We buy by open tender for a group of publicly owned foundries and heavy workshops. They need a heavy load transfer cart, battery-powered and trackless, to carry moulds and steel frames between bays.

1. Supply 120 identical carts a year.
2. Carry 10 t at 25 m/min on bare concrete. Climb, stop and hold on a 5% slope with that load.
3. Loads are steel frames of about 2.0 x 1.8 m with continuous rims, set down by crane. Allow 1.5 times the load for a hard landing.
4. The centre of a full load may lie 350 mm from the deck's middle along the cart and 150 mm across it. For loads up to 5 t, allow 300 mm across.
5. Provide a flat deck of at least 3.2 x 1.8 m, no more than 600 mm above the floor. Overall size is at most 4.2 x 2.3 m.
6. Turn right round inside a circle 6 m across.
7. Keep the driven wheels gripping where the floor's height differs by 10 mm from one wheel to the next. Pass the foot of a 5% ramp without touching.
8. Travel for 4 hours at full load on the level per charge. Our charging bays give 48 V at 40 A.
9. An operator on foot drives the cart without a trailing cable. Loss of the wireless link must stop it but not strand it.
10. Fit an emergency stop at each end. The cart must stop by itself for a person in its path, including one lying on the floor (200 mm high, ISO 3691-4).
11. A cart without power must be towable.
12. Empty mass is at most 4 t, with lifting points for our 5 t cranes.
13. Bearings, seals, tyres and motors must have standard sizes, so that spares can be tendered separately.

---

**What the wheels must carry and push**

I take 3.5 t for the empty cart, so 13.5 t rolls at full load. With rolling resistance at 2%, a 5% slope needs 13.5 x 9.81 x 0.07 = 9.27 kN. On a 350 mm wheel that is 1,622 N m, or 811 N m for each of two driven wheels under a centred load.

The 6 m circle decides the steering. An ordinary steered axle at 45° on a wheelbase near 1.95 m swings the far corner round a circle of about 7.6 m. Two driven wheels that turn at different speeds let the cart spin about their axle. With that axle 615 mm ahead of the middle, the rear corners sweep a radius of 2,584 mm.

**Three points on an uneven floor**

Driven wheels in the middle with casters at both ends would turn in less room. But then the stiff frame hangs between the casters on a bump, and the driven wheels lose grip. So I put the driven axle forward and two casters behind, on a beam that rocks about a lengthwise pin. The cart stands on three points and needs no springs. The beam rocks 2° each way. A 10 mm difference at both axles asks for 1.4°, even with both casters swung inward.

I mark a load zone a little wider than asked: 400 mm along and 200 mm across, or 350 mm across up to 5 t. At the brief's limits a drive wheel carries up to 4.4 t of load share, 1.0 t from the sideways offset and about 1.2 t of cart, so 6.6 t. At the edge of my zone it is 7.06 t. A load of 5 t placed rearward and 300 mm across leaves about 1.2 t on one wheel. Climbing 5% then needs a friction of about 0.25.

A load set down outside the zone could tip the cart forward. Two steel rollers under the main beams near their front ends, 55 mm off the floor, catch it after 3.8°.

**A drive that doesn't hang on its gearbox**

The simplest drive puts the wheel straight on the reducer's output. With the main beam between them, the wheel's middle would lie 220 mm outside the reducer's face, and 65 kN there bends a 60 mm shaft to 670 MPa. Instead the wheel runs between two pillow blocks, 294 mm apart, one under the main beam and one under the edge beam. With 69 kN spread along the 160 mm hub, the shaft sees 34.6 x (147 - 40) = 3.7 kN m, or 175 MPa on the full section. It is tempered 42CrMo4. Side force in turns adds to that, so the fatigue life at the keyseat still needs proof.

The reducer slides on the same shaft, and a torque arm with a rubber bush holds it. With 10 t set 150 mm to one side, that side needs about 930 N m on the slope. A 14 N m motor through 66:1 at 90% would give 830. So each motor is of the next size, 3 kW and 19 N m on the same flange, and gives 1,130 N m at 25 m/min. The controller allows 1,800 N m for short peaks, under the reducer's 2,000. I estimate 1,500 N m for starting a turn on the spot. The 23 N m brake on each motor gives about 1,500 N m at the wheel, while the loaded cart on 5% needs 1,160 for both wheels, so the two brakes hold it 2.6 times over.

Spacers fill the shaft from hub to bearings to reducer, and end screws draw the stack tight, so side force passes from face to face. The blocks bolt up against shims, through slotted holes. The large welded frame then needs no machining beyond tapped holes.

**Casters that swing under 4 t**

When both casters point sideways, their contacts lie 290 and 590 mm from the pivot, so one takes two thirds of the rear load: 4.2 t. One wide wheel would scrub as it swings. Two separate 300 mm wheels, rated 2.3 t each, can turn against each other. The trail is 150 mm, so the kingpin bears 41.2 kN x 0.15 m = 6.2 kN m. At its 70 mm bearing seat that is 184 MPa. The shoulder there has a radius of only 1.5 mm, so its fatigue life has to be worked out too. I make the forks from welded plate to get this trail at this height.

**Frame, skirt and battery in 535 mm**

The main beams are 250 mm deep box sections, the edge beams channels of the same depth. The casters need the space at the rear, so the main beams end 930 mm behind the middle, where a bay beam passes their load to the edge beams. A 15 t landing 350 mm behind the middle gives 71.5 kN m. The two main beams alone would carry it at about 75 MPa, with their rounded corners and tapped holes.

At 120 carts a year I use sawn sections and laser-cut plate, MAG welded with the deck face down. Of the parts I make, only the wheel cores are cast. Side and end panels screw to tapped liners, so they come off for service.

Twenty-four lead-acid cells give 48 V and 12 kWh. A lithium pack would be lighter, but the mass limit doesn't call for it. The cells stand in a tray under the main beams and lift out through a flush deck hatch. A frame's rim may cross that hatch, so seven ribs of 15 x 50 stiffen it. One rib with its strip of plate bears a 2.5 t foot at about 230 MPa, in S355. A hard landing at 1.5 times takes that to 345 MPa, only 3% under yield, so the ribs must be thicker or the foot lighter. The battery's cover leaves no room for deeper ones. Slots between the ribs let out charging gas.

**Control and cables**

A key switch selects radio or a plug-in pendant. Stop buttons and a lost link act through a safety relay, which cuts the torque and closes both brakes. A laser scanner at each end looks along a plane 170 mm above the floor, under the top of a person lying down. It guards 0.6 m ahead. On a 5% descent the brakes alone need about 0.11 m, before reaction time and rotor inertia.

The motors draw about 110 A together when they climb with full load, through a 150 A fuse and 35 mm² cable. The long leads run in steel conduits, and leads into the electrical box part at connectors in its walls. The motor leads have a bow of slack, since each drive floats on its bush. No lead crosses the levelling pivot or a swivel.

**Order of work**

The frame is welded and painted. Drives and the levelling beam are built on the bench, shimmed and bolted up from below. Rollers, battery tray and box follow, then leads, covers and panels. A drive comes out downward by its four foot bolts and its torque arm's bolt, once its leads are unplugged.

**Check against the brief**

- Volume: the processes suit 120 a year; not costed.
- Speed: met on new tyres, 1,500 / 66 x 3.14 x 0.35 = 25 m/min. Worn to 340 mm they give 24.3, a miss unless the motor's supplier allows 3% more speed. Slope: climbing met, by sum. A centred load needs 811 of 1,130 N m. With 10 t set 150 mm to one side, that side's motor must give about 930 N m. That is 930 / (66 x 0.9) = 15.7 of its 19 N m, on a guessed rolling resistance, so long climbs are to be tested, as is the grip on your floors. Holding on the slope: met, 2.6 times over. Stopping there is to be tested.
- Hard landing: the main beams hold, at about 75 of S235's 235 MPa. The bay beam, edge beams and girders are still to be worked out. At 1.5 times the load a drive wheel sees about 9.3 t and a caster wheel 2.9 t, above their rolling ratings. The suppliers must confirm the standing load; to be tested.
- Load centre: met for 5 t set 300 mm across, with 4.4 t on a tyre rated 7 t. For 10 t it isn't shown: 6.6 t leaves 6%, on an estimated cart mass. Braking on a descent adds to this and is to be tested. The wheel loads must be weighed and the braking worked out, and a stronger tyre fitted if they pass 7 t. At the edge of my wider zone the tyre is 1% over, so the zone painted on the deck must shrink to your limits.
- Deck: met, 3.6 x 2.0 m at 535 mm. Overall: met, 3,716 x 2,051 mm over visors, bosses and pendant socket.
- Turning circle: met, 5.2 m. Turning torque is to be tested.
- Uneven floor: met for the driven wheels, 1.4° of 2°. One wheel of a caster may then carry more than its half, which is already 2.1 of its 2.3 t; to be tested. Its share must be worked out first, and a stronger wheel chosen if it is over. Ramp foot: met on new tyres, with about 11 mm under the rollers at full load. Tyre wear eats into this. The manual has the drive tyres changed at a diameter of 340 mm, or 5 mm of wear, which lowers the rollers by about 7 mm and leaves 4 mm. I only estimate the tyres' squeeze, so this clearance has to be measured at full load, and the rollers raised if they touch.
- Running time: about 1.7 kW for 4 hours is 6.8 of 12 kWh; to be tested. The hatch must be uncovered while charging. Each cart comes with a plug for a bay's lead, which bridges the socket's pilot contacts. A load left on the hatch would trap the gas, so safe charging is missed. A fan must air the battery space, with a flow switch that bars charging when it fails; its airflow, its place and its supply while the cart is switched off are to be worked out.
- Wireless driving and backup: met on the cart, with its receiver and pendant socket. The handset is bought with the receiver, as a pair. The pendant is still to be chosen. The pendant's lead must let the operator stand outside the side scanners' fields and must hang above their plane, or the cart can't turn on it.
- Stops: a button at each end, met. Stopping for a person ahead is to be tested. The scanners don't guard the long sides, so a turn on the spot is held to 5 m/min. A person beside the cart can still be struck: missed. Each long side needs a scanner too, live in every turn. Its field has to be worked out from the corners' sweep, and with it its place, its leads and its channels in the safety relay.
- Towing: each brake has a latching release lever behind the side panel, and driving is barred until both are back. Slings can't hold back a cart with its brakes off, so an eye of 20 mm plate is welded beside each main beam's front end for a rigid, forked towbar. The eyes pass through the skirt, clear of the scanner and the electrical box. On a 5% slope the full cart pulls with 9.27 kN. If one eye takes it all, that is 12 MPa beside its hole. A towbar with 20 mm pins goes with each cart; towing is to be tested, above all in turns, which load the eyes sideways.
- Mass: about 3.5 t, to be weighed. Four M24 lifting bosses are fitted; the lift is to be tested.
- Spares: met for bearings, seals and motor flange. The tyre's second source is to be confirmed.

One more limit: the 10 mm deck between beams suits rims, not single heavy feet. Those must stand over a beam or, up to 2.5 t and once its ribs are thickened and proved for a hard landing, on the hatch.

Still missing from the model that follows:

- Side scanners, battery fan, handset, pendant, towbar, charging plug: no release without them.

design.py (build123d, millimetres) builds the pieces and their assembly, and ends with product, the parts list, where each made piece names the folder of its shop programs. Its other words: bodies: what moves as one, the first standing still; joins: how the copies of a body hold; joints: a tree, each at 0 in the pose drawn; stops: copies that meet at the end of a range; couples: gears, screws, belts and cables; followers: pushed along until they touch; rolls: how it runs on the floor; cables: drawn only; order: each copy with the way it comes from, and how far; show: about six seconds of the product at work; along: threaded on before the wire is fixed; carries: the load of its use; yearly: how many are made in a year; spec: the ratings, loads, sizes and flows of such a product; drives: what moves each axis; tools: tool points with their payload; unit: two parts of one bought reducer or screw. Part 1 of 4:

FILE: design.py
"""Trackless battery transfer cart, 10 t: two driven wheels, and two twin-wheel casters on a levelling beam."""
import math

from build123d import *


# ---- Deck and skirt
DECK_L, DECK_W, DECK_Z, DECK_T = 3600, 2000, 535, 10
SKIRT_Z, SKIRT_T, CORNER_R = 130, 6, 100  # the deck's rim, which is rounded by hand with its weld, is left square
UNDER = DECK_Z - DECK_T
INNER_X, INNER_Y = DECK_L / 2 - SKIRT_T, DECK_W / 2 - SKIRT_T
BAND_Z, POST_W, WINDOW_X = 443, 66, 1665
PANEL_T, SEAM, SCREW_EDGE = 3, 2, 10
PANEL_L, PANEL_H = WINDOW_X - POST_W / 2 - 2 * SEAM, BAND_Z - SEAM - SKIRT_Z
PANEL_X = (WINDOW_X + POST_W / 2) / 2
SCREW_ROWS = (SKIRT_Z + SCREW_EDGE, SKIRT_Z + PANEL_H - SCREW_EDGE)
SIDE_SCREWS = [(k * (PANEL_L - 2 * SCREW_EDGE) / 4, z) for z in SCREW_ROWS for k in range(-2, 3)]
VENT_END, VENT_H, VENTS = 1600, 20, ((335, 240), (265, 305), (195, 240))  # height and length of each slot
LIFT_X, LIFT_Z, LIFT_D, LIFT_PROUD = 625, 482.5, 55, 20
LIFT_THREAD, LIFT_DEPTH = 24, 40  # M24 for a swivel hoist ring with a base of 50
LINER_T, LINER_LAP = 6, 27  # the tapped frames behind the panels
PANEL_HOLE, PLUG_WELD_D, PLUG_WELDS = 6, 18, [(k * 400, LIFT_Z) for k in range(-4, 5)] + [(0, 190), (0, 330)]
END_WINDOW_W, END_LINER_W, END_PANEL_T = 1000, 1230, 4  # the end panels; the liner leaves room for the towing eyes
END_SCREW_Y = END_WINDOW_W / 2 - SEAM - SCREW_EDGE
END_SCREWS = [(k * END_SCREW_Y / 3, SCREW_ROWS[1]) for k in (-3, -1, 1, 3)] + [(s * END_SCREW_Y, z) for s in (-1, 1) for z in (SCREW_ROWS[0], 285)]

# ---- Fittings in the near left panel (x, z) and in the ends (y, z)
RESET_AT, ROCKER_AT, METER_AT, PENDANT_AT = (-1185, 270), (-1144, 270), (-1090, 270), (-997, 236)
ROCKER_CUT, METER_CUT, BUTTON_CUT, RESET_CUT = (15, 21), 34, 22.5, 12.5
LAMP_Y, LAMP_Z, LAMP_SIZE, LAMP_SCREW = 760, 380, (80, 45, 35), 30
SENSOR_Z, SENSOR_SIZE, SENSOR_SCREW, VISOR = 480, (280, 50, 22), 120, (6, 58)
LENS_D, LENS_PITCH, LENS_PROUD = 18, 70, 6
SCAN_Z, SCANNER_D, SCANNER_SIZE, SCANNER_SCREW = 170, 56, (110, 80, 14), 45  # the scanners' plane meets someone who lies on the floor (ISO 3691-4: 200 high)
SCANNER_Z = SCAN_Z + SCANNER_SIZE[1] / 4
STOP_AT, SELECTOR_AT, ANTENNA_AT, HORN_AT = (720, 310), (720, 235), (-720, 310), (-720, 235)
ISOLATOR_AT, CHARGE_AT, POWER_CUT, POWER_SCREW = (690, 190), (810, 190), 57, 28
POWER_STUDS, POWER_DEPTH, SPOUT = ((-12, 15), (0, -15), (12, 15)), 60, (54, 30)
PILOT_PITCH = 8  # the charger's plug bridges two pilot contacts
POWER_LEAD, CHARGE_LEAD, PILOT_LEAD = 12, 8, 5  # cable diameters
LEAD_CUT, STUB_L = 14, 22

# ---- Frame under the deck
BEAM_W, BEAM_H, BEAM_WALL, BEAM_R = 100, 250, 15, 20
WELD_PLAY, DUCT_PLAY, VENT_D = 0.6, 2, 6
BEAM_Z = UNDER - BEAM_H
MAIN_Y, EDGE_Y, EDGE_L, BAY_X = 570, 840, 3550, -980
MAIN_IN, MAIN_OUT = MAIN_Y - BEAM_W / 2, MAIN_Y + BEAM_W / 2
MAIN_FROM = BAY_X + BEAM_W / 2
MAIN_L = INNER_X - LINER_T - MAIN_FROM
AXLE_X = 615
CROSS_H, CROSS_WALL, CROSS_XS = 150, 12, (-450, 150, AXLE_X, 1060, 1450)
CROSS_Z = UNDER - CROSS_H
GUSSET_T, GUSSET_SNIPE, GUSSET_TOE = 10, 12, 20
GUSSET_XS, END_GUSSET_XS = (-900, *CROSS_XS[:2], AXLE_X - 115, AXLE_X + 115, CROSS_XS[3]), (-1470, CROSS_XS[4])
DUCT_D, DUCT_WALL = 32, 2  # the bore passes each lead with its plug on
POWER_DUCT_Y, POWER_DUCT_Z, POWER_DUCT_X = 490, 445, (90, 1120)
SIDE_DUCT_Y, SIDE_DUCT_Z, SIDE_DUCT_X, SHORT_DUCT_L = 960, 400, (-1010, 1490), 100
REAR_DUCT_Z, REAR_DUCT_Y = 425, (-520, 680)
CABLE_Z, CABLE_HANGER = 175, (95, 125, 6)
HATCH_SIZE, HATCH_SCREW_X, HATCH_EYE_Y = (580, 1180), 220, 500  # the battery hatch lies under the load
RIB_T, RIB_H, RIB_PITCH, RIB_PLAY, RIB_LEAD_IN = 15, 50, 106, 3, 10  # the hatch's ribs bear 2.5 t on a foot of 100 x 100 anywhere on it
RIB_L, RIB_YS = CROSS_XS[1] - CROSS_XS[0] - BEAM_W - 2 * RIB_PLAY, [k * RIB_PITCH for k in range(-3, 4)]
HATCH_VENT, HATCH_VENT_X = (70, 12), 160  # two slots in each bay, off mid-span: 129 cm2 of outlet for the charging gas (EN 62485-3)
# Anti-tip rollers under the main beams, at the front cross beam; they clear the foot of a 5% ramp on loaded and worn tyres
ROLLER_X, ROLLER_D, ROLLER_W, ROLLER_LIFT = CROSS_XS[-1], 150, 70, 55
ROLLER_PAD, ROLLER_PLATE, ROLLER_BOLTS = (190, 190, 20), (175, 175, 15), [(x, y) for x in (-70, 70) for y in (-70, 70)]
ROLLER_Z = ROLLER_LIFT + ROLLER_D / 2
ROLLER_RISE = BEAM_Z - ROLLER_PAD[2] - ROLLER_Z
# Towing eyes against the main beams' outer sides; lap, reach and the hole's place are from the front skirt's face
TOW_T, TOW_H, TOW_LAP, TOW_REACH, TOW_HOLE_X, TOW_HOLE_D = 20, 60, 120, 55, 30, 22
TOW_Y, TOW_Z = MAIN_OUT + TOW_T / 2, BEAM_Z + BEAM_H / 2

# ---- Drive wheels
WHEEL_D, WHEEL_W, TREAD_T, BAND_T, WHEEL_Y = 350, 200, 25, 8, 730
AXLE_Z = WHEEL_D / 2
HUB_D, HUB_L, DRIVE_D, RIM_T, WEB_T = 120, 160, 60, 20, 30
WHEEL_KEY, REDUCER_KEY, MOTOR_KEY, BRAKE_KEY = (18, 11, 125, 7), (18, 11, 160, 7), (8, 7, 50, 4), (6, 6, 16, 3.5)  # DIN 6885: width, height, length, depth in the shaft
KEY_PLAY, BORE_EDGE = 0.4, 0.8
BEARING_33014 = (70, 110, 31)
KM14, KM10 = (70, 92, 12), (50, 70, 11)  # locknuts: thread, outside, width
# Pillow blocks with the foot of ISO 113 size 212, on shims and welded pads
BLOCK_FROM, BLOCK_W, BLOCK_R, SOLE, BLOCK_L, FOOT_T, BLOCK_BOLT, BLOCK_SLOT = 112, 70, 68, 70, 255, 30, 105, (26, 18)
RING_D, RING_PROUD = 76, 5
RING_IN, RING_OUT = BLOCK_FROM - RING_PROUD, BLOCK_FROM + BLOCK_W + RING_PROUD  # from the wheel's middle
PAD_L, SHIM_T, WASHER_T = 280, 2, 3
PAD_T = BEAM_Z - AXLE_Z - SOLE - SHIM_T
# Shaft-mounted reducer and brake motor
RATIO, REDUCER_Y, REDUCER_W, HOLLOW_L, HOLLOW_D, HOLLOW_SEAT = 66, 420, 180, 210, 85, 185
REDUCER_AT = REDUCER_Y - WHEEL_Y
HOLLOW_END = REDUCER_AT + HOLLOW_L / 2
HOLLOW_STOP = HOLLOW_END - HOLLOW_SEAT
# Spacers fill the shaft from the hub to both inner rings and on to the reducer; the shaft ends short, so that plug and end plate draw the stack tight
SPACER_BORE, HUB_SPACER_L, REDUCER_SPACER_L, DRAW_GAP = DRIVE_D + 0.3, RING_IN - HUB_L / 2, -HOLLOW_END - RING_OUT, 1
END_PLATE_T, END_PLATE_PCD, END_PLATE_THREAD = 15, 38, 24
SHAFT_FROM, SHAFT_TO = HOLLOW_STOP + DRAW_GAP, RING_OUT - DRAW_GAP
REDUCER_KEY_AT = HOLLOW_STOP + HOLLOW_SEAT / 2
INPUT_RISE, MOTOR_AT, MOTOR_FLANGE, MOTOR_SPIGOT, MOTOR_PCD, MOTOR_SHAFT = 15, 270, 250, 180, 215, 28  # IEC 100 B5
MOTOR_FLANGE_T, SHIELD_D, SHIELD_TO, MOTOR_PLUG = 14, 170, 255, (110, 215)
BRAKE_D, BRAKE_FLANGE, BRAKE_L, BRAKE_PCD, ENCODER_SCREW = 130, 6, 48, 112, 35
BRAKE_FROM = SHIELD_TO + BRAKE_FLANGE
BRAKE_TO = BRAKE_FROM + BRAKE_L
LEVER_AT, LEVER_L, LEVER_D, LEVER_PIN, LEVER_SWING = BRAKE_TO - 14, 300, 10, 8, 8
LEVER_T, YOKE_R = 12, BRAKE_D / 2 + 5
# A switch on the brake's back, on the lever's side, whose plunger the lever's yoke pushes in
SWITCH_SIZE, SWITCH_FROM, SWITCH_SCREWS, SWITCH_TURNS, PLUNGER_D, PLUNGER_STROKE = (32, 14, 14), 44, [(49, 0), (59, 0)], (120, 60), 4, 6
COVER_TO, COVER_T, COVER_SCREW = BRAKE_TO + 39, 2, 248
BRAKE_PLUG, ENCODER_PLUG, SOCKET_D = (-48, COVER_TO + 16), (18, COVER_TO + 16), 12  # both sockets stand out of the cowl
ARM_T, ARM_PCD, EYE_Z, LUG_T, LUG_W, LUG_SLOT, MOUNT_SIZE = 15, 142, 320, 10, 60, 25, (16, 40, 30)
MOUNT_SEAT, LUG_IN = MOUNT_SIZE[1] - 0.08, MOUNT_SIZE[2] / 2 + WASHER_T  # washers, chosen to suit, fill the gap between the lugs
EYE_X, ARM_Y = CROSS_XS[1], REDUCER_Y - REDUCER_W / 2 - ARM_T / 2
PLUG_T, STOP_RING = 15, (50, 2)  # the plug's screw is drawn to 35 kN, the most that the tyre's side grip gives

# ---- Levelling beam and casters
CASTER_X, CASTER_Y, PIVOT_Z, ROCK = -1330, 440, 215, 2
PIN_D, PIN_OUT, KEEPER_T, KEEPER_RISE, KEEPER_SCREW, KEEPER_PLAY = 70, 25, 10, 25, (40, 50), 1
BOSS_D, BOSS_L, BUSH_D, BUSH_L, BUSH_FLANGE = 100, 256, 80, 60, 6.5
PIVOT_BLOCK_W, PIVOT_BLOCK_R, PIVOT_BOLT_HOLE, END_FLOAT = 50, 60, 20, 0.5  # the holes leave 2 mm each way to set the end float
PIVOT_BLOCK_IN = BOSS_L / 2 + BUSH_FLANGE + END_FLOAT
GIRDER_T, GIRDER_Z, GIRDER_PAD = 25, 375, (380, BEAM_H, 20)
GIRDER_IN, GIRDER_Y, GIRDER_SEAT = PIVOT_BLOCK_IN + (PIVOT_BLOCK_W - GIRDER_T) / 2, EDGE_Y - GIRDER_PAD[2], SOLE + SHIM_T + PAD_T
ROCKER_L, ROCKER_IN, ROCKER_WEB, ROCKER_Z, ROCKER_TOP, ROCKER_LOBE = 1100, 95, 20, 370, 490, 75
SEAT_T, TOP_T, TOP_L, STOP_T, STOP_W = 25, 12, 660, 20, 40
STOP_Y = (UNDER - STOP_T - PIVOT_Z - (ROCKER_TOP - PIVOT_Z) / math.cos(math.radians(ROCK))) / math.tan(math.radians(ROCK))
# Two free wheels and a long trail let a loaded caster swing round from rest
CASTER_D, CASTER_W, CASTER_HUB_L, TRAIL, CASTER_BORE, AXLE_SHIM = 300, 80, 90, 150, 50, (62, 3)
CROWN_Z, CROWN_T, CROWN_X, CHEEK_T, CHEEK_LAND, KINGPIN_SEAT = 315, 25, (-190, 80), 15, 10, 80
KINGPIN_R, KINGPIN_EDGE = 1.5, 2  # the radius at both shoulders, and the chamfer of crown and bearing that clears it
CHEEK_IN = CASTER_HUB_L + AXLE_SHIM[1]  # shim rings, chosen to suit, fill the fork as it is welded
CROWN_TOP, CHEEK_OUT = CROWN_Z + CROWN_T, CHEEK_IN + CHEEK_T
LOWER_BEARING_Z, UPPER_BEARING_Z, KINGPIN_TOP, SEAL_T = 354, 465, 479, 10
HOUSING_Z, HOUSING_D, HOUSING_FLANGE, HOUSING_PCD, NIPPLE_Z = 343, 140, 210, 176, 415
HOUSING_TOP = UPPER_BEARING_Z - 1  # the kingpin's nut stands clear of the rim, for hook spanner and key
DUST_CAP = (130, 34, 12)  # seat, height, length of the seat
AXLE_HEAD, AXLE_FLAT, TAB_SIZE = (68, 10), 28, (50, 20, 10)

# ---- Battery
BATTERY_X, CELL_SIZE, CELL_GAP, CELL_GRID, POST_X, POST_H = -150, (110, 158, 320), 1, (4, 6), 28, 10
CELL_PITCH = (CELL_SIZE[0] + CELL_GAP, CELL_SIZE[1] + CELL_GAP)
TRAY_Z, TRAY_T, TRAY_R, TRAY_REACH, TRAY_SIDE_H, TRAY_BOLTS = 100, 6, 8, 600, 200, (-170, 0, 170)
TRAY_L, TRAY_W = CELL_GRID[0] * CELL_PITCH[0] + 2, CELL_GRID[1] * CELL_PITCH[1] + 2
CELL_TOP = TRAY_Z + TRAY_T + CELL_SIZE[2]
LINK_T, LINK_W, LUG_REACH, HOLD_SIZE = 3, 24, 45, (40, 35, 320)
HOOD_T, HOOD_W, HOOD_Z, HOOD_PAD_T, DRAIN_D = 3, 960, 265, 16, 12  # the hatch's ribs squeeze the foam pads by a third
HOOD_TOP = CELL_TOP + HOLD_SIZE[1] + HOOD_T

# ---- Electrical box. Its own axes: across the cart, up, and out of its back wall
HANGER_T, HANGER_W, HANGER_Z = 12, 40, 145
BOX_X, BOX_Z = CROSS_XS[-1] + BEAM_W / 2 + HANGER_T, 265
BOX_W, BOX_H, BOX_D, BOX_T, BOX_LIP, BOX_END_T = 900, 290, 200, 2, 25, 4
BOX_BOLTS = [(u, v) for u in (-365, 365) for v in (-95, 95)]
LID_SCREWS = [(u, v) for u in range(-425, 426, 170) for v in (-130, 130)]
LID_T, LID_GAP, LID_SPACER_D = 3, 2, 10  # the spacers stop the lid when the foam is squeezed by a third
PLATE_SIZE, GASKET_T, GASKET_W, EAR_T, EAR_W, PLUG_H = (888, 236, 6), 3, 26, 3, 12, 12
PLATE_TOP = BOX_T + PLATE_SIZE[2]
BULKHEADS, BULKHEAD_BACK = {12: (15, 22), 20: (24, 28), 32: (36, 34)}, 14  # connectors in metric gland holes: spanner size, height
MOTOR_GLAND, ENCODER_GLAND, BRAKE_GLAND, MINUS_GLAND = AXLE_Z + INPUT_RISE + MOTOR_PLUG[0] - BOX_Z, -57, -106, 87
# Each kind of lead has a connector of its own, so that no plug fits another socket: gland thread, turn of the coding key, contacts, colour
BLACK = "#2b2b2b"
CONNECTORS = {
    "Signal bulkhead": (12, 45, "12 poles 2 A, A-coded", "green"),
    "Brake bulkhead": (12, 80, "4 poles 12 A, T-coded", "grey"),
    "Lamp bulkhead": (12, 115, "4 poles 4 A, D-coded", BLACK),
    "Horn bulkhead": (12, 150, "3 poles 4 A, C-coded", BLACK),
    "Stop bulkhead": (12, 185, "5 poles 4 A, B-coded", "yellow"),
    "Pilot bulkhead": (12, 220, "5 poles 16 A 63 V, L-coded", "grey"),
    "Sensor bulkhead": (12, 255, "5 poles 4 A, A-coded", BLACK),
    "Scanner bulkhead": (12, 290, "8 poles 2 A, A-coded", "yellow"),
    "Trunk bulkhead": (20, 40, "19 poles 6 A, key 1", BLACK),
    "Rear trunk bulkhead": (20, 320, "19 poles 6 A, key 2", "grey"),
    "Power bulkhead": (20, 90, "one pole 150 A, red key", "red"),
    "Minus bulkhead": (20, 150, "one pole 150 A, black key", BLACK),
    "Charge plus bulkhead": (20, 210, "one pole 70 A, orange key", "orange"),
    "Charge minus bulkhead": (20, 270, "one pole 70 A, blue key", "blue"),
    "Phase bulkhead": (32, 120, "3 poles 75 A", BLACK),
}
GLAND_D = {name: kind[0] for name, kind in CONNECTORS.items()} | {"Antenna bulkhead": 12}
BACK_LEADS = [("Minus bulkhead", -REDUCER_Y, MINUS_GLAND),
              *((name, s * REDUCER_Y, v) for name, v in (("Phase bulkhead", MOTOR_GLAND), ("Signal bulkhead", ENCODER_GLAND), ("Brake bulkhead", BRAKE_GLAND)) for s in (-1, 1))]
BACK_GLANDS = [(u, v, GLAND_D[name]) for name, u, v in BACK_LEADS]
SMALL_ROW, SMALL_GLANDS, LARGE_ROW, LARGE_GLANDS = -30, (80, 110, 140, 183), -90, (120, 165, 88)
END_LEADS = {side: [(f"{lead} bulkhead", z, row) for leads, levels, row in ((small, SMALL_GLANDS, SMALL_ROW), (large, LARGE_GLANDS, LARGE_ROW)) for lead, z in zip(leads, levels)]
             for side, small, large in ((-1, ("Lamp", "Antenna", "Horn", "Scanner"), ("Trunk", "Rear trunk")), (1, ("Lamp", "Stop", "Pilot", "Sensor"), ("Charge minus", "Power", "Charge plus")))}
# Bought units: size, and the place and diameter of each keyed plug or stud
UNITS = {
    "Motor controller": ((170, 100, 55), {"plus": (24, 41, 16), "minus": (-24, 15, 16), "motor": (0, -22, 28), "encoder": (-52, -36, 14), "bus": (52, -36, 14), "STO": (56, -8, 12)}),
    "Contactor": ((90, 76, 70), {"in": (0, -22, 18), "far": (20, 26, 16), "near": (-20, 26, 16), "tap": (-24, 2, 8), "coil": (-24, -28, 10), "bypass": (-4, 4, 8), "charge": (24, 6, 12)}),
    "Precharge relay": ((110, 44, 40), {"bypass": (28, 4, 8), "coil": (-6, -6, 8)}),
    "Charge fuse": ((90, 30, 40), {"in": (20, 6, 12), "out": (-20, 6, 12)}),
    "Charge relay": ((80, 64, 35), {"in": (16, -18, 12), "out": (-18, 20, 12), "coil": (-18, -6, 8), "mirror": (18, 4, 8)}),
    "Minus bar": ((124, 50, 25), {"battery": (-38, 9, 18), "near": (-38, -12, 16), "far": (36, -12, 16), "charge": (8, -16, 16), "control": (-14, -16, 8)}),
    "Control fuse": ((60, 30, 40), {"in": (10, 0, 8), "out": (-10, 0, 8)}),
    "Radio receiver": ((100, 70, 45), {"antenna": (-24, 10, 10), "bus": (24, 10, 12), "stop": (4, -20, 10)}),
    "PLC": ((130, 70, 70), {"radio": (-42, 0, 12), "near": (-10, 24, 12), "far": (18, 26, 12), "board": (47, 12, 12), "strip": (-8, -6, 16), "relay": (22, -8, 10)}),
    "Safety relay": ((70, 70, 90), {"coil": (15, 27, 10), "board": (14, -24, 10), "strip": (-1, -12, 14), "radio": (-16, -26, 10), "near": (-16, 8, 10), "far": (15, 6, 10), "precharge": (-12, 27, 8),
                                    "PLC": (-16, -8, 8), "charge": (15, -8, 8)}),
    "Converter": ((130, 70, 40), {"strip": (0, 0, 14)}),
    "Terminal strip": ((640, 30, 40), {"side trunk": (-290, 0, 16), "rear trunk": (-215, 0, 16), "near lamp": (-265, 0, 12), "horn": (-240, 0, 12), "PLC": (-173, 0, 16), "scanner": (-150, 0, 12),
                                       "minus": (-130, 0, 8), "fuse": (-35, 0, 8), "relay": (-5, 0, 16), "board supply": (26, 0, 12), "board lamps": (112, 0, 12), "charge": (155, 0, 8), "converter": (190, 0, 14),
                                       "sensor": (225, 0, 12), "pilot": (248, 0, 12), "stop": (271, 0, 12), "far lamp": (294, 0, 12)}),
    "Junction box": ((224, 60, 40), {"trunk": (82, 12, 16), **{k: (27 * k - 82, -12, 12) for k in range(6)}}),
}
UNIT_PLACES = {"Motor controller": [(-258, 64), (258, 64)], "Contactor": [(112, 72)], "Minus bar": [(-102, 88)], "Control fuse": [(10, 58)], "Radio receiver": [(-290, -35)],
               "PLC": [(-165, -35)], "Safety relay": [(-62, -35)], "Converter": [(190, -35)], "Terminal strip": [(0, -100)],
               "Precharge relay": [(-100, 32)], "Charge fuse": [(12, 97)], "Charge relay": [(305, -35)]}
BOARD_SIZE, BOARD_AT, BOARD_HOLES, BOARD_RISE, HEADER_H = (130, 80, 1.6), (42, -32), (120, 70), 10, 7
BOARD_PLUGS = {"supply": (-42, -31), "near brake": (-16, -31), "far brake": (16, -31), "lamps": (40, -31), "stop": (-30, 31), "inputs": (20, 31)}
JUNCTION_PAD_T, SIDE_JUNCTION_AT, REAR_JUNCTION_AT = 10, (-1300, 380), (-1640, -660)

# ---- The load: six mould frames
FLASK_SIZE, FLASK_FOOT, FLASK_INSET, FLASK_WALL, FLASK_LUG = (2060, 1860), 45, 50, 15, 690
LOW_FLASK, TALL_FLASK, LOAD_AT, LOAD_TURN = 165, 200, (-10, -345), 2

# ---- Screws: pitch, head diameter of ISO 4762, key, and clearance hole
PITCH = {3: 0.5, 4: 0.7, 5: 0.8, 6: 1, 8: 1.25, 10: 1.5, 12: 1.75, 16: 2, 20: 2.5}
HEAD = {3: 5.5, 4: 7, 5: 8.5, 6: 10, 8: 13, 10: 16, 12: 18, 16: 24, 20: 30}
HEX_KEY = {3: 2.5, 4: 3, 5: 4, 6: 5, 8: 6, 10: 8, 12: 10, 16: 14, 20: 17}
CLEAR = {3: 3.4, 4: 4.5, 5: 5.5, 6: 6.6, 8: 9, 10: 11, 12: 13.5, 16: 17.5, 20: 22}
TAP_DRILL = {4: 3.3, 5: 4.2, 6: 5, 8: 6.8, 10: 8.5, 12: 10.2, 16: 14, 20: 17.5}
HEXAGON = {8: (13, 5.3), 10: (16, 6.4), 12: (18, 7.5), 16: (24, 10)}  # ISO 4017: across flats, height
KEEPER_THREAD, SHAFT_THREAD, NIPPLE_THREAD = 24, 36, 7
RELIEF_W, RELIEF_DEEP = 4, 1.6

UP = (Align.CENTER, Align.CENTER, Align.MIN)
DOWN = (Align.CENTER, Align.CENTER, Align.MAX)
FLIP, HALF_TURN = Rot(0, 180, 0), Rot(0, 0, 180)
SIDES = (-1, 1)  # near, far


def circle_of(diameter, count=4, start=45):
    return [(diameter / 2 * math.cos(a), diameter / 2 * math.sin(a)) for a in (math.radians(start + k * 360 / count) for k in range(count))]


def outline(points, plane=Plane.XY):
    """A polygon. A third number at a corner chamfers it, or rounds it if negative."""
    with BuildSketch() as sketch:
        Polygon(*[p[:2] for p in points], align=None)
        for x, y, size in (p for p in points if len(p) > 2):
            corner = sketch.vertices().sort_by_distance((x, y, 0))[0]
            chamfer(corner, size) if size > 0 else fillet(corner, -size)
    face = sketch.face()
    return plane * (face if face.normal_at().Z > 0 else -face)


def half_section(points):
    """The half section of a round piece, from (diameter, z) corners."""
    return outline([(p[0] / 2, *p[1:]) for p in points], Plane.XZ)


def both_ways(points):
    """A half section that is the same on either side of z = 0."""
    return [*points, *((p[0], -p[1], *p[2:]) for p in reversed(points))]


def both_sides(points):
    """An outline that is the same on either side of x = 0."""
    return [*points, *((-p[0], *p[1:]) for p in reversed(points))]


def tangent(point, centre, radius, way):
    """Where a line from the point touches the circle."""
    dx, dy = point[0] - centre[0], point[1] - centre[1]
    angle = math.atan2(dy, dx) + way * math.acos(radius / math.hypot(dx, dy))
    return centre[0] + radius * math.cos(angle), centre[1] + radius * math.sin(angle)


def drill_depth(d, depth):
    return depth + 3 * PITCH[d]


def tapped_hole(d, depth):
    """A blind tapped hole with its pilot and drill point, from z = 0 downward."""
    pilot, deep = TAP_DRILL[d], drill_depth(d, depth)
    with BuildPart() as hole:
        revolve(half_section([(0, 0), (d, 0), (d, -depth), (pilot, -depth), (pilot, -deep), (0, -deep - pilot / 2 / math.tan(math.radians(59)))]), Axis.Z)
    return hole.part


def keyseat(key, shaft_d, z):
    """The outline of a key, on the floor of its seat on the shaft's +x side."""
    with BuildSketch(Plane((shaft_d / 2 - key[3], 0, z), x_dir=(0, 0, 1), z_dir=(1, 0, 0))) as seat:
        SlotOverall(key[2], key[0])
    return seat.sketch


def keyway_to(key, bore):
    return bore / 2 - key[3] + key[1] + KEY_PLAY


def turned(points):
    with BuildPart() as piece:
        revolve(half_section(points), Axis.Z)
    return piece.part


def sleeve(bore, outside, length, edge=0.5):
    return turned([(bore, 0, edge), (outside, 0, edge), (outside, length, edge), (bore, length, edge)])


def flat_plate(length, width, thickness, corner=0, holes=()):
    """A rectangular plate; holes are (x, y, diameter)."""
    with BuildPart() as plate:
        with BuildSketch():
            RectangleRounded(length, width, corner) if corner else Rectangle(length, width)
            for x, y, d in holes:
                with Locations((x, y)):
                    Circle(d / 2, mode=Mode.SUBTRACT)
        extrude(amount=thickness)
    return plate.part


def box_section(height, wall):
    with BuildSketch() as section:
        RectangleRounded(BEAM_W, height, BEAM_R)
        RectangleRounded(BEAM_W - 2 * wall, height - 2 * wall, BEAM_R - wall, mode=Mode.SUBTRACT)
    return section.sketch


def closed_beam(height, wall, length):
    """A box section that is welded shut at both ends, with its vent."""
    with BuildPart() as beam:
        extrude(box_section(height, wall), length / 2, both=True)
        with Locations(Plane.XZ):
            Cylinder(VENT_D / 2, height / 2, align=UP, mode=Mode.SUBTRACT)
    return beam.part


def conduit(length):
    with BuildPart() as tube:
        with BuildSketch():
            Circle(DUCT_D / 2)
            Circle(DUCT_D / 2 - DUCT_WALL, mode=Mode.SUBTRACT)
        extrude(amount=length)
    return tube.part


# ================================================================ Frame
def make_deck():
    with BuildPart() as deck:
        with BuildSketch():
            RectangleRounded(2 * INNER_X, 2 * INNER_Y, CORNER_R - SKIRT_T)
            with Locations((BATTERY_X, 0)):
                RectangleRounded(*HATCH_SIZE, 10, mode=Mode.SUBTRACT)
        extrude(amount=DECK_T)
    return deck.part


SUNK_D = 22.4  # head of ISO 10642 M10
HATCH_SCREWS = [(t * HATCH_SCREW_X, s * MAIN_Y) for s in SIDES for t in SIDES]
HATCH_EYES = [(0, s * HATCH_EYE_Y, 12) for s in SIDES]  # M12 for eye bolts


def make_battery_hatch():
    """Lies flush on the main and cross beams; the cells lift out through it. Its slots vent each bay between the ribs; the cart is charged with them uncovered."""
    with BuildPart() as hatch:
        add(flat_plate(*(size - 2 * SEAM for size in HATCH_SIZE), DECK_T, 10 - SEAM, HATCH_EYES))
        with BuildSketch(), GridLocations(2 * HATCH_VENT_X, RIB_PITCH, 2, len(RIB_YS) + 1):
            SlotOverall(*HATCH_VENT)
        extrude(amount=DECK_T, mode=Mode.SUBTRACT)
        with Locations((0, 0, DECK_T)), Locations(*HATCH_SCREWS):
            CounterSinkHole(CLEAR[10] / 2, SUNK_D / 2, counter_sink_angle=90)
    return hatch.part


def make_hatch_rib():
    """Welded under the hatch on both sides and round its ends; it spans from cross beam to cross beam, and leads the hatch in between them."""
    with BuildPart() as rib:
        extrude(outline(both_sides([(RIB_L / 2, 0), (RIB_L / 2, -RIB_H, RIB_LEAD_IN)])), RIB_T)
    return rib.part


def make_main_beam():
    with BuildPart() as beam:
        extrude(box_section(BEAM_H, BEAM_WALL), MAIN_L)
        with Locations(Plane.XZ.offset(BEAM_H / 2)), Locations(*[(0, BATTERY_X + x - MAIN_FROM) for x in TRAY_BOLTS]):
            Cylinder(12 / 2, BEAM_WALL, align=DOWN, mode=Mode.SUBTRACT)  # M12 for the battery tray
        with Locations(Plane.XZ.offset(-BEAM_H / 2)), Locations(*[(0, BATTERY_X + s * HATCH_SCREW_X - MAIN_FROM) for s in SIDES]):
            Cylinder(10 / 2, BEAM_WALL, align=UP, mode=Mode.SUBTRACT)  # M10 for the hatch
    return beam.part


def make_edge_beam():
    with BuildPart() as beam:
        extrude(outline(both_sides([(BEAM_H / 2, 0), (BEAM_H / 2, BEAM_W), (BEAM_H / 2 - BEAM_WALL, BEAM_W), (BEAM_H / 2 - BEAM_WALL, BEAM_WALL)])), EDGE_L / 2, both=True)
    return beam.part


def make_bay_beam():
    return closed_beam(BEAM_H, BEAM_WALL, 2 * EDGE_Y)


DUCT_HOLE_AT = POWER_DUCT_Z + DUCT_PLAY / 2 - CROSS_Z - CROSS_H / 2  # a conduit or boss lies on the floor of its hole


def make_cross_beam():
    with BuildPart() as beam:
        extrude(box_section(CROSS_H, CROSS_WALL), MAIN_IN, both=True)
        with Locations(Plane.YZ), Locations(*[(DUCT_HOLE_AT, s * POWER_DUCT_Y) for s in SIDES]):
            Cylinder((DUCT_D + DUCT_PLAY) / 2, BEAM_W, mode=Mode.SUBTRACT)
    return beam.part


def make_outrigger():
    return closed_beam(CROSS_H, CROSS_WALL, EDGE_Y - MAIN_OUT)


def gusset_plate(leg):
    """Stiffens the edge beam and carries the side liner; a leg backs the liner down to its lower edge."""
    web, tip, liner = EDGE_Y + BEAM_WALL, EDGE_Y + BEAM_W, INNER_Y - LINER_T
    foot = [(tip, BEAM_Z), (liner - GUSSET_TOE, SKIRT_Z, -5), (liner, SKIRT_Z)] if leg else [(tip, SIDE_DUCT_Z - 50), (liner, SIDE_DUCT_Z - 30)]
    low, high = BEAM_Z + BEAM_WALL, UNDER - BEAM_WALL
    with BuildPart() as gusset:
        extrude(outline([(web, low, GUSSET_SNIPE), (tip, low), *foot, (liner, UNDER), (tip, UNDER), (tip, high), (web, high, GUSSET_SNIPE)]), GUSSET_T)
        with Locations((SIDE_DUCT_Y, SIDE_DUCT_Z + DUCT_PLAY / 2)):
            Hole((DUCT_D + DUCT_PLAY) / 2)
    return gusset.part


def make_gusset():
    return gusset_plate(True)


def make_end_gusset():
    """Stays clear of the vents."""
    return gusset_plate(False)


def make_bearing_pad():
    """Used as welded: the block's shim and bolt holes take up the frame's errors."""
    return flat_plate(PAD_L, BLOCK_W, PAD_T, holes=[(s * BLOCK_BOLT, 0, 16) for s in SIDES])


def make_block_shim():
    """Slides in round the slackened bolts; thinner or thicker ones, 0.5 to 4 mm, level the shaft."""
    with BuildPart() as shim:
        with BuildSketch():
            RectangleRounded(BLOCK_L, BLOCK_W, 3)
            with Locations(*both_sides([(BLOCK_BOLT, BLOCK_W / 2)])):
                SlotCenterToCenter(BLOCK_W, PIVOT_BOLT_HOLE, rotation=90, mode=Mode.SUBTRACT)
        extrude(amount=SHIM_T)
    return shim.part


def make_roller_pad():
    return flat_plate(*ROLLER_PAD, 10, [(*p, 16) for p in ROLLER_BOLTS])


def make_roller_bracket():
    """The fixed part of a heavy-duty fixed castor, about its axle."""
    length, width, thickness = ROLLER_PLATE
    inside, leg_t, leg_w, eye_r, axle_d = ROLLER_W / 2 + 3, 10, 110, 35, 35
    corner = (leg_w / 2, ROLLER_RISE - thickness)
    with BuildSketch() as leg:
        add(outline(both_sides([corner, tangent(corner, (0, 0), eye_r, -1)])))
        Circle(eye_r)
    with BuildPart() as bracket:
        with Locations(Plane.ZX.offset(corner[1])):
            add(flat_plate(length, width, thickness, 12, [(*p, CLEAR[16]) for p in ROLLER_BOLTS]))
        for z in (inside, -inside - leg_t):
            extrude(Pos(0, 0, z) * leg.sketch, leg_t)
        Cylinder(axle_d / 2, 2 * (inside + leg_t + 5))
        with Locations(*[(0, 0, s * (inside - 1.4)) for s in SIDES]):
            Cylinder(25, 2.8)
    return bracket.part


def make_roller_wheel():
    return turned(both_ways([(35.1, ROLLER_W / 2), (ROLLER_D, ROLLER_W / 2, 5)]))


def make_towing_eye():
    """Welded along the main beam's side; a forked towbar on both eyes pulls, steers and holds back."""
    with BuildPart() as eye:
        extrude(outline(both_ways([(-TOW_LAP, TOW_H / 2), (TOW_REACH, TOW_H / 2, -25)])), TOW_T / 2, both=True)
        with Locations((TOW_HOLE_X, 0)):
            Hole(TOW_HOLE_D / 2)
    return eye.part


def make_torque_lug():
    """Its slot lies along the torque arm."""
    with BuildPart() as lug:
        with BuildSketch():
            Circle(LUG_W / 2)
            Rectangle(LUG_W, CROSS_Z - EYE_Z, align=(Align.CENTER, Align.MIN))
            SlotOverall(LUG_SLOT, CLEAR[16], rotation=ARM_SLANT, mode=Mode.SUBTRACT)
        extrude(amount=LUG_T)
    return lug.part


def make_girder():
    seat, arch, foot = PAD_L / 2 + 10, GIRDER_Z - PIVOT_Z, BEAM_Z - PIVOT_Z
    with BuildPart() as girder:
        extrude(outline(both_sides([(GIRDER_Y, UNDER - PIVOT_Z), (GIRDER_Y, foot), (GIRDER_Y - 30, foot), (GIRDER_Y - 110, arch, -40), (seat + 70, arch, -40), (seat, GIRDER_SEAT)])), GIRDER_T)
    return girder.part


def make_girder_pad():
    """Spreads the girders' load into the edge beam's web."""
    return flat_plate(*GIRDER_PAD)


def make_rock_stop():
    return flat_plate(2 * GIRDER_IN, STOP_W, STOP_T)


def make_box_hanger():
    middle = (UNDER + HANGER_Z) / 2
    return flat_plate(HANGER_W, UNDER - HANGER_Z, HANGER_T, holes=[(0, BOX_Z + v - middle, 10) for _, v in BOX_BOLTS[:2]])


HANGER_EYE = (LARGE_GLANDS[1] - LARGE_GLANDS[0]) / 2


def make_cable_hanger():
    """Hangs under a beam, and carries two cables in grommets."""
    width, height, thickness = CABLE_HANGER
    with BuildPart() as hanger:
        extrude(outline(both_sides([(width / 2, BEAM_Z - CABLE_Z), (width / 2, BEAM_Z - CABLE_Z - height, -15)])), thickness)
        with GridLocations(2 * HANGER_EYE, 0, 2, 1):
            Hole(DUCT_D / 2 - DUCT_WALL)
    return hanger.part


def ear_screws(unit):
    return [(s * (UNITS[unit][0][0] - EAR_W) / 2, 0) for s in SIDES]


def make_junction_pad():
    length, width, _ = UNITS["Junction box"][0]
    return flat_plate(length + 20, width, JUNCTION_PAD_T, 5, [(*p, 4) for p in ear_screws("Junction box")])


POWER_DUCT_L, SIDE_DUCT_L, REAR_DUCT_L = (end - start for start, end in (POWER_DUCT_X, SIDE_DUCT_X, REAR_DUCT_Y))


def make_power_conduit():
    return conduit(POWER_DUCT_L)


def make_side_conduit():
    return conduit(SIDE_DUCT_L)


def make_short_conduit():
    return conduit(SHORT_DUCT_L)


def make_rear_conduit():
    return conduit(REAR_DUCT_L)


LIFT_L = DECK_W / 2 + LIFT_PROUD - EDGE_Y - BEAM_WALL
LIFT_PILOT, LIFT_PILOT_DEPTH = 21, 50


def make_lifting_boss():
    """Lies against the edge beam's top flange, and is welded along it on both sides."""
    return turned([(0, -LIFT_L), (LIFT_D, -LIFT_L, 2), (LIFT_D, 0, 1), (LIFT_THREAD, 0, 1), (LIFT_THREAD, -LIFT_DEPTH), (LIFT_PILOT, -LIFT_DEPTH),
                   (LIFT_PILOT, -LIFT_PILOT_DEPTH), (0, -LIFT_PILOT_DEPTH)])


# ================================================================ Skirt and panels
def make_side_band():
    with BuildPart() as band:
        extrude(outline(both_sides([(WINDOW_X, DECK_Z), (WINDOW_X, BAND_Z), (POST_W / 2, BAND_Z), (POST_W / 2, SKIRT_Z)])), SKIRT_T)
        with Locations(*both_sides([(LIFT_X, LIFT_Z + WELD_PLAY / 2)])):
            Hole((LIFT_D + WELD_PLAY) / 2)
    return band.part


def make_side_liner():
    with BuildPart() as liner:
        with BuildSketch():
            with Locations((0, (SKIRT_Z + UNDER) / 2)):
                Rectangle(DECK_L - 2 * CORNER_R - 10, UNDER - SKIRT_Z)
            with Locations(*both_sides([(PANEL_X, SKIRT_Z + PANEL_H / 2)])):
                RectangleRounded(PANEL_L - 2 * LINER_LAP, PANEL_H - 2 * LINER_LAP, 15, mode=Mode.SUBTRACT)
        extrude(amount=LINER_T)
        with Locations(*both_sides([(LIFT_X, LIFT_Z)])):
            Hole((LIFT_D + 3) / 2)
        with Locations(*PLUG_WELDS):
            Hole(PLUG_WELD_D / 2)
        with Locations(*both_sides([(PANEL_X + x, z) for x, z in SIDE_SCREWS])):
            Hole(5 / 2)
    return liner.part


def make_end_liner():
    inside, top = END_WINDOW_W / 2 - SEAM - LINER_LAP, SKIRT_Z + PANEL_H - LINER_LAP
    with BuildPart() as liner:
        extrude(outline(both_sides([(END_LINER_W / 2, UNDER), (END_LINER_W / 2, SKIRT_Z), (inside, SKIRT_Z), (inside, top, -15)])), LINER_T)
        with Locations(*END_SCREWS):
            Hole(5 / 2)
        with Locations((0, SENSOR_Z)), GridLocations(SENSOR_SCREW, 0, 3, 1):
            Hole(LEAD_CUT / 2)
    return liner.part


def power_screws(at):
    return [(at[0] + s * POWER_SCREW, at[1] + s * POWER_SCREW) for s in SIDES]


def skirt_holes(front):
    """The cut holes (y, z, diameter) and tapped holes (y, z, thread) of an end skirt."""
    cut = [(y, LAMP_Z, LEAD_CUT) for y in (-LAMP_Y, LAMP_Y)] + [(0, SENSOR_Z, LEAD_CUT), (*STOP_AT, BUTTON_CUT)]
    tapped = [(y + s * LAMP_SCREW, LAMP_Z, 4) for y in (-LAMP_Y, LAMP_Y) for s in SIDES] + [(s * SENSOR_SCREW, SENSOR_Z, 5) for s in SIDES]
    if front:
        cut += [(*ANTENNA_AT, BUTTON_CUT), (*HORN_AT, BUTTON_CUT), (*ISOLATOR_AT, POWER_CUT), (*CHARGE_AT, POWER_CUT)]
        tapped += [(*p, 5) for at in (ISOLATOR_AT, CHARGE_AT) for p in power_screws(at)]
    else:
        cut += [(*SELECTOR_AT, BUTTON_CUT)]
    return cut, tapped


SKIRT_LEG = DECK_L / 2 - WINDOW_X


def end_skirt(front):
    """One plate with both corners rolled; its outer face is z = 0."""
    plan = both_sides([(DECK_W / 2, 0, -CORNER_R), (DECK_W / 2, -SKIRT_LEG), (INNER_Y, -SKIRT_LEG), (INNER_Y, -SKIRT_T, SKIRT_T - CORNER_R)])
    with BuildPart() as skirt:
        extrude(outline(plan, Plane.XZ.offset(-DECK_Z)), DECK_Z - SKIRT_Z)
        Box(END_WINDOW_W, BAND_Z, SKIRT_T, align=(Align.CENTER, Align.MIN, Align.MAX), mode=Mode.SUBTRACT)
        if front:
            with Locations(*both_sides([(TOW_Y, TOW_Z + WELD_PLAY / 2)])):
                Box(TOW_T + WELD_PLAY, TOW_H + WELD_PLAY, SKIRT_T, align=DOWN, mode=Mode.SUBTRACT)  # for the towing eyes
        for y, z, d in sum(skirt_holes(front), []):
            with Locations((y, z)):
                Hole(d / 2, SKIRT_T)
    return skirt.part


def make_front_skirt():
    return end_skirt(True)


def make_rear_skirt():
    return end_skirt(False)


def vented_panel():
    """The outline of a side panel, with its three slots at the +x end."""
    with BuildSketch() as panel:
        with Locations((0, SKIRT_Z + PANEL_H / 2)):
            RectangleRounded(PANEL_L, PANEL_H, 2)
        for z, length in VENTS:
            with Locations((VENT_END - PANEL_X - length / 2, z)):
                SlotOverall(length, VENT_H, mode=Mode.SUBTRACT)
        with Locations(*SIDE_SCREWS):
            Circle(PANEL_HOLE / 2, mode=Mode.SUBTRACT)
    return panel.sketch


def make_side_panel():
    with BuildPart() as panel:
        extrude(vented_panel(), PANEL_T)
    return panel.part


def make_control_panel():
    with BuildPart() as panel:
        extrude(vented_panel(), PANEL_T)
        for (x, z), d in ((RESET_AT, RESET_CUT), (METER_AT, METER_CUT), (PENDANT_AT, BUTTON_CUT)):
            with Locations((-x - PANEL_X, z)):
                Hole(d / 2)
        with Locations((-ROCKER_AT[0] - PANEL_X, ROCKER_AT[1])):
            Box(*ROCKER_CUT, PANEL_T, align=UP, mode=Mode.SUBTRACT)
    return panel.part


END_PANEL_Z = SKIRT_Z + PANEL_H / 2
SCANNER_THREADS = [(s * SCANNER_SCREW, SCANNER_Z - END_PANEL_Z, 5) for s in SIDES]


def make_end_panel():
    """Carries its end's scanner, which is unplugged as the panel comes off."""
    return flat_plate(END_WINDOW_W - 2 * SEAM, PANEL_H, END_PANEL_T, 2, [*((y, z - END_PANEL_Z, PANEL_HOLE) for y, z in END_SCREWS), (0, SCANNER_Z - END_PANEL_Z, LEAD_CUT), *SCANNER_THREADS])


# ================================================================ Drive
DRAFT = math.tan(math.radians(3))


def dish(hub_d, hub_l, rim_d, rim_w, web):
    """The cast hollow between hub and rim, from the hub's face outward."""
    return [(hub_d, hub_l / 2), (hub_d + (hub_l - web) * DRAFT, web / 2, -10), (rim_d - (rim_w - web) * DRAFT, web / 2, -10), (rim_d, rim_w / 2)]


BAND_D = WHEEL_D - 2 * TREAD_T
CORE_D = BAND_D - 2 * BAND_T
BAND_BORE = CORE_D - 0.09  # pressed on; the band as sold is 0.4 under the core
WHEEL_DISH = dish(HUB_D, HUB_L, CORE_D - 2 * RIM_T, WHEEL_W, WEB_T)


def make_wheel_core():
    with BuildPart() as core:
        revolve(half_section(both_ways([(DRIVE_D, HUB_L / 2, 1), *WHEEL_DISH, (CORE_D, WHEEL_W / 2, 1)])), Axis.Z)  # 60 H7
        Box(keyway_to(WHEEL_KEY, DRIVE_D), WHEEL_KEY[0], HUB_L, align=(Align.MIN, Align.CENTER, Align.CENTER), mode=Mode.SUBTRACT)
    return core.part


def tread(d, width):
    return turned(both_ways([(d - 2 * TREAD_T, width / 2), (d, width / 2 - 4, -5)]))


def make_wheel_band():
    return turned(both_ways([(BAND_BORE, WHEEL_W / 2, 1), (BAND_D, WHEEL_W / 2)]))


def make_wheel_tread():
    return tread(WHEEL_D, WHEEL_W)


def relief(d, z):
    """A thread's run-out groove, from z upward."""
    return [(d - 2 * RELIEF_DEEP, z), (d - 2 * RELIEF_DEEP, z + RELIEF_W)]


JOURNAL_D, RING_SEAT_D, WHEEL_SEAT_D = DRIVE_D - 0.02, DRIVE_D + 0.02, DRIVE_D + 0.06  # h6 in the reducer, m5 in the bearings, r6 in the wheel
SHAFT_PROFILE = [(JOURNAL_D - 0.6, SHAFT_FROM), (JOURNAL_D, SHAFT_FROM + 2), (JOURNAL_D, -RING_OUT - 2), (RING_SEAT_D, -RING_OUT), (RING_SEAT_D, -HUB_L / 2 - 2), (WHEEL_SEAT_D, -HUB_L / 2),
                 (WHEEL_SEAT_D, HUB_L / 2), (RING_SEAT_D, HUB_L / 2 + 2), (RING_SEAT_D, SHAFT_TO - 2), (RING_SEAT_D - 0.6, SHAFT_TO)]
END_PLATE_SCREWS = circle_of(END_PLATE_PCD, 3, 0)


def make_drive_shaft():
    """A ground bar: wheel and inner rings are shrunk on, and clamped with their spacers between the end plate and the reducer's hollow shaft."""
    with BuildPart() as shaft:
        revolve(half_section([(0, SHAFT_FROM), *SHAFT_PROFILE, (0, SHAFT_TO)]), Axis.Z)
        extrude(keyseat(WHEEL_KEY, DRIVE_D, 0), WHEEL_KEY[1], mode=Mode.SUBTRACT)
        extrude(keyseat(REDUCER_KEY, DRIVE_D, REDUCER_KEY_AT), REDUCER_KEY[1], mode=Mode.SUBTRACT)
        add(Pos(0, 0, SHAFT_FROM) * FLIP * tapped_hole(16, SHAFT_THREAD), mode=Mode.SUBTRACT)
        with Locations((0, 0, SHAFT_TO)), Locations(*END_PLATE_SCREWS):
            add(tapped_hole(10, END_PLATE_THREAD), mode=Mode.SUBTRACT)
    return shaft.part


def make_hub_spacer():
    return sleeve(SPACER_BORE, RING_D, HUB_SPACER_L)


def make_reducer_spacer():
    return sleeve(SPACER_BORE, RING_D, REDUCER_SPACER_L)


def make_shaft_end_plate():
    """Bears on the outer block's inner ring."""
    with BuildPart() as plate:
        Cylinder(RING_D / 2, END_PLATE_T, align=UP)
        with Locations(*END_PLATE_SCREWS):
            Hole(CLEAR[10] / 2)
    return plate.part


def make_key(key):
    with BuildPart() as piece:
        extrude(keyseat(key, 2 * key[3], 0), key[1])
    return piece.part


def block_outline(radius, stock=0):
    """The outline of a block that hangs by its foot, with stock on its sole and bolt seats."""
    with BuildSketch() as block:
        Circle(radius)
        Rectangle(BLOCK_L, BLOCK_L, align=(Align.CENTER, Align.MIN), mode=Mode.SUBTRACT)
        add(outline(both_sides([(BLOCK_L / 2, SOLE + stock), (BLOCK_L / 2, SOLE - FOOT_T - stock), (radius + 12, SOLE - FOOT_T - stock),
                                *([(radius + 12, SOLE - FOOT_T - 3)] if stock < 3 else []), (radius, SOLE - FOOT_T - 3, -10), (radius, 0)])))
    return block.sketch


def roller_row(play=0):
    """The half section of a pillow block's inner ring and its rollers."""
    middle = BLOCK_W / 2
    return [(RING_D + play, middle - 14 - play), (96 + play, middle - 14 - play), (100 + play, middle), (96 + play, middle + 14 + play), (RING_D + play, middle + 14 + play)]


def make_bearing_block():
    """The housing of a sealed pillow block, with its outer ring. The inner block locates; the outer one is set to float."""
    with BuildPart() as block:
        extrude(block_outline(BLOCK_R), BLOCK_W)
        revolve(half_section([(0, 0), (RING_D + 0.1, 0), *roller_row(0.1), (RING_D + 0.1, BLOCK_W), (0, BLOCK_W)]), Axis.Z, mode=Mode.SUBTRACT)
        with BuildSketch(Plane.XZ.offset(-SOLE)), Locations(*both_sides([(BLOCK_BOLT, BLOCK_W / 2)])):
            SlotOverall(*BLOCK_SLOT)
        extrude(amount=FOOT_T, mode=Mode.SUBTRACT)
        with Locations(Plane((BLOCK_R, 8, BLOCK_W / 2), z_dir=(1, 0, 0))):
            Cylinder(3.5, 10, align=UP)  # grease nipple
    return block.part


def make_drive_bearing_inner():
    """The inner ring with its rollers; it stands out of the block's seals on both sides."""
    start, end = -RING_PROUD, BLOCK_W + RING_PROUD
    return turned([(DRIVE_D, start, 1), (RING_D, start), *roller_row(), (RING_D, end), (DRIVE_D, end, 1)])


def make_shaft_plug():
    """Bears on the retaining ring in the reducer's hollow shaft, and draws that shaft up against its spacer."""
    with BuildPart() as plug:
        Cylinder(DRIVE_D / 2 - 0.5, PLUG_T, align=UP)
        Hole(CLEAR[16] / 2)
    return plug.part


ARM_EYE = (math.hypot(EYE_X - AXLE_X, EYE_Z - AXLE_Z), 0)
ARM_SLANT = math.degrees(math.atan2(EYE_Z - AXLE_Z, EYE_X - AXLE_X))
ARM_CLAMPS = [(130, 0), (ARM_EYE[0] - 55, 0)]  # holes that hold it down while the eye is bored


def make_torque_arm():
    hub_r, eye_r = 95, 36
    spread = math.acos((hub_r - eye_r) / ARM_EYE[0])
    flanks = [[(x + r * math.cos(spread), s * r * math.sin(spread)) for x, r in ((0, hub_r), (ARM_EYE[0], eye_r))] for s in SIDES]
    with BuildPart() as arm:
        with BuildSketch():
            add(outline([*flanks[0], *reversed(flanks[1])]))
            Circle(hub_r)
            with Locations(ARM_EYE):
                Circle(eye_r)
        extrude(amount=ARM_T)
        Hole((HOLLOW_D + 10) / 2)
        with Locations(*circle_of(ARM_PCD, 4, 45 - ARM_SLANT)):
            Hole(CLEAR[12] / 2)
        with Locations(*ARM_CLAMPS):
            Hole(CLEAR[8] / 2)
        with Locations(ARM_EYE):
            Hole(MOUNT_SEAT / 2)  # press fit for the rubber bush
        chamfer(arm.edges().filter_by(GeomType.CIRCLE).filter_by(lambda edge: abs(edge.radius - MOUNT_SEAT / 2) < 0.1), BORE_EDGE)
    return arm.part


INPUT_D, GEAR_ROOM = 45, 62

def make_reducer_case():
    input_plane = Plane((0, INPUT_RISE, 0), x_dir=(0, 0, -1), z_dir=(1, 0, 0))
    with BuildPart() as case:
        extrude(outline([(-110, -108, -45), (200, -108, -20), (200, 170, -60), (-110, 170, -20)]), REDUCER_W / 2, both=True)
        with BuildSketch(Plane.XY.offset(REDUCER_W / 2)), Locations((145, 25), (45, 130)):
            RectangleRounded(70, 46, 12)
        pockets = extrude(amount=-12, mode=Mode.SUBTRACT)
        add(pockets.mirror(Plane.XY), mode=Mode.SUBTRACT)
        with Locations(input_plane.offset(200)):
            Cylinder(75, MOTOR_AT - 200, align=UP)
        with Locations(input_plane.offset(MOTOR_AT)):
            Cylinder(MOTOR_FLANGE / 2, 18, align=DOWN)
            Cylinder(MOTOR_SPIGOT / 2, 5, align=DOWN, mode=Mode.SUBTRACT)
            Cylinder((INPUT_D + 0.1) / 2, 90, align=DOWN, mode=Mode.SUBTRACT)
            with Locations((0, 0, -50)):
                Cylinder(62 / 2, 20.2, mode=Mode.SUBTRACT)
            with Locations(*circle_of(MOTOR_PCD)):
                Cylinder(12 / 2, 18, align=DOWN, mode=Mode.SUBTRACT)
        extrude(outline([(-95, -93, -35), (185, -93, -10), (185, 155, -48), (-95, 155, -10)]), GEAR_ROOM, both=True, mode=Mode.SUBTRACT)
        Hole((HOLLOW_D + 0.1) / 2)
        for side in (Location(), FLIP):
            with Locations(side * Pos(0, 0, REDUCER_W / 2)), Locations(*circle_of(ARM_PCD)):
                Cylinder(12 / 2, 24, align=DOWN, mode=Mode.SUBTRACT)
        with Locations(Plane((60, 170, 0), z_dir=(0, 1, 0))):
            Cylinder(9, 16, align=UP)  # breather
        with Locations(Plane((-110, -40, 0), z_dir=(-1, 0, 0)), Plane((-110, 60, 0), z_dir=(-1, 0, 0))):
            Cylinder(10, 6, align=UP)  # drain plug and oil glass
    return case.part


def make_reducer_output():
    end, room, seat = HOLLOW_L / 2, GEAR_ROOM - 0.1, HOLLOW_STOP - REDUCER_AT
    ring_d, ring_t = STOP_RING
    with BuildPart() as output:
        revolve(half_section([(DRIVE_D, -end, 1), (HOLLOW_D, -end), (HOLLOW_D, -room), (100, -room), (100, 26), (176, 26, 3), (176, 56), (100, 56), (100, room), (HOLLOW_D, room),
                              (HOLLOW_D, end), (DRIVE_D, end, 1), (DRIVE_D, seat), (ring_d, seat), (ring_d, seat - ring_t), (DRIVE_D, seat - ring_t)]), Axis.Z)
        with Locations((0, 0, seat)):
            Box(keyway_to(REDUCER_KEY, DRIVE_D), REDUCER_KEY[0], HOLLOW_SEAT, align=(Align.MIN, Align.CENTER, Align.MIN), mode=Mode.SUBTRACT)
    return output.part


def make_reducer_input():
    with BuildPart() as pinion:
        revolve(half_section([(0, -62), (MOTOR_SHAFT, -62), (MOTOR_SHAFT, -6, 1), (INPUT_D, -6), (INPUT_D, -40), (61, -40), (61, -60), (INPUT_D, -60), (INPUT_D, -93), (30, -93), (30, -165), (50, -165),
                              (50, -210, 6), (0, -210)]), Axis.Z)
        Box(keyway_to(MOTOR_KEY, MOTOR_SHAFT), MOTOR_KEY[0], 62, align=(Align.MIN, Align.CENTER, Align.MAX), mode=Mode.SUBTRACT)
    return pinion.part


MOTOR_KEY_AT, BRAKE_KEY_AT, BRAKE_SHAFT, ENCODER_SHAFT = -33, BRAKE_FROM + 11, 20, 12


def make_motor_stator():
    with BuildPart() as stator:
        revolve(half_section([(30.1, -4), (MOTOR_SPIGOT - 0.05, -4, 1), (MOTOR_SPIGOT - 0.05, 0), (MOTOR_FLANGE, 0), (MOTOR_FLANGE, MOTOR_FLANGE_T), (156, MOTOR_FLANGE_T), (156, 238),
                              (SHIELD_D, 238), (SHIELD_D, SHIELD_TO), (30.1, SHIELD_TO), (30.1, 225), (92, 225), (92, 30), (30.1, 30)]), Axis.Z)
        with BuildSketch(Plane.XY.offset(35)), PolarLocations(83, 16, 11.25):
            Rectangle(16, 5)  # cooling fins
        extrude(amount=190)
        with Locations((0, 103, 150)):
            Box(90, 66, 100)  # terminal box
        with Locations((0, *MOTOR_PLUG)):
            Cylinder(15, 16, align=DOWN)
        with Locations(*circle_of(MOTOR_PCD)):
            Cylinder(CLEAR[12] / 2, MOTOR_FLANGE_T, align=UP, mode=Mode.SUBTRACT)
        with Locations((0, 0, SHIELD_TO)), Locations(*circle_of(BRAKE_PCD, 3, 90)):
            Cylinder(6 / 2, 15, align=DOWN, mode=Mode.SUBTRACT)
        with Locations(*[Plane((0, s * SHIELD_D / 2, COVER_SCREW), z_dir=(0, s, 0)) for s in SIDES]):
            Cylinder(5 / 2, 11, align=DOWN, mode=Mode.SUBTRACT)
    return stator.part


def make_motor_rotor():
    with BuildPart() as rotor:
        revolve(half_section([(0, -60), (MOTOR_SHAFT, -60, 1), (MOTOR_SHAFT, -5), (30, -5), (30, 30.1), (91, 30.1), (91, 224.9), (30, 224.9), (30, BRAKE_FROM + 0.2), (BRAKE_SHAFT, BRAKE_FROM + 0.2),
                              (BRAKE_SHAFT, BRAKE_TO + 1, 0.5), (ENCODER_SHAFT, BRAKE_TO + 1), (ENCODER_SHAFT, BRAKE_TO + 26, 0.5), (0, BRAKE_TO + 26)]), Axis.Z)
        extrude(keyseat(MOTOR_KEY, MOTOR_SHAFT, MOTOR_KEY_AT), MOTOR_KEY[1], mode=Mode.SUBTRACT)
        extrude(keyseat(BRAKE_KEY, BRAKE_SHAFT, BRAKE_KEY_AT), BRAKE_KEY[1], mode=Mode.SUBTRACT)
    return rotor.part


BRAKE_THREADS = [*both_sides([(ENCODER_SCREW, 0)]), *(circle_of(2 * r, 1, turn)[0] for r, _ in SWITCH_SCREWS for turn in SWITCH_TURNS)]  # M3: encoder, and the switch on either hand
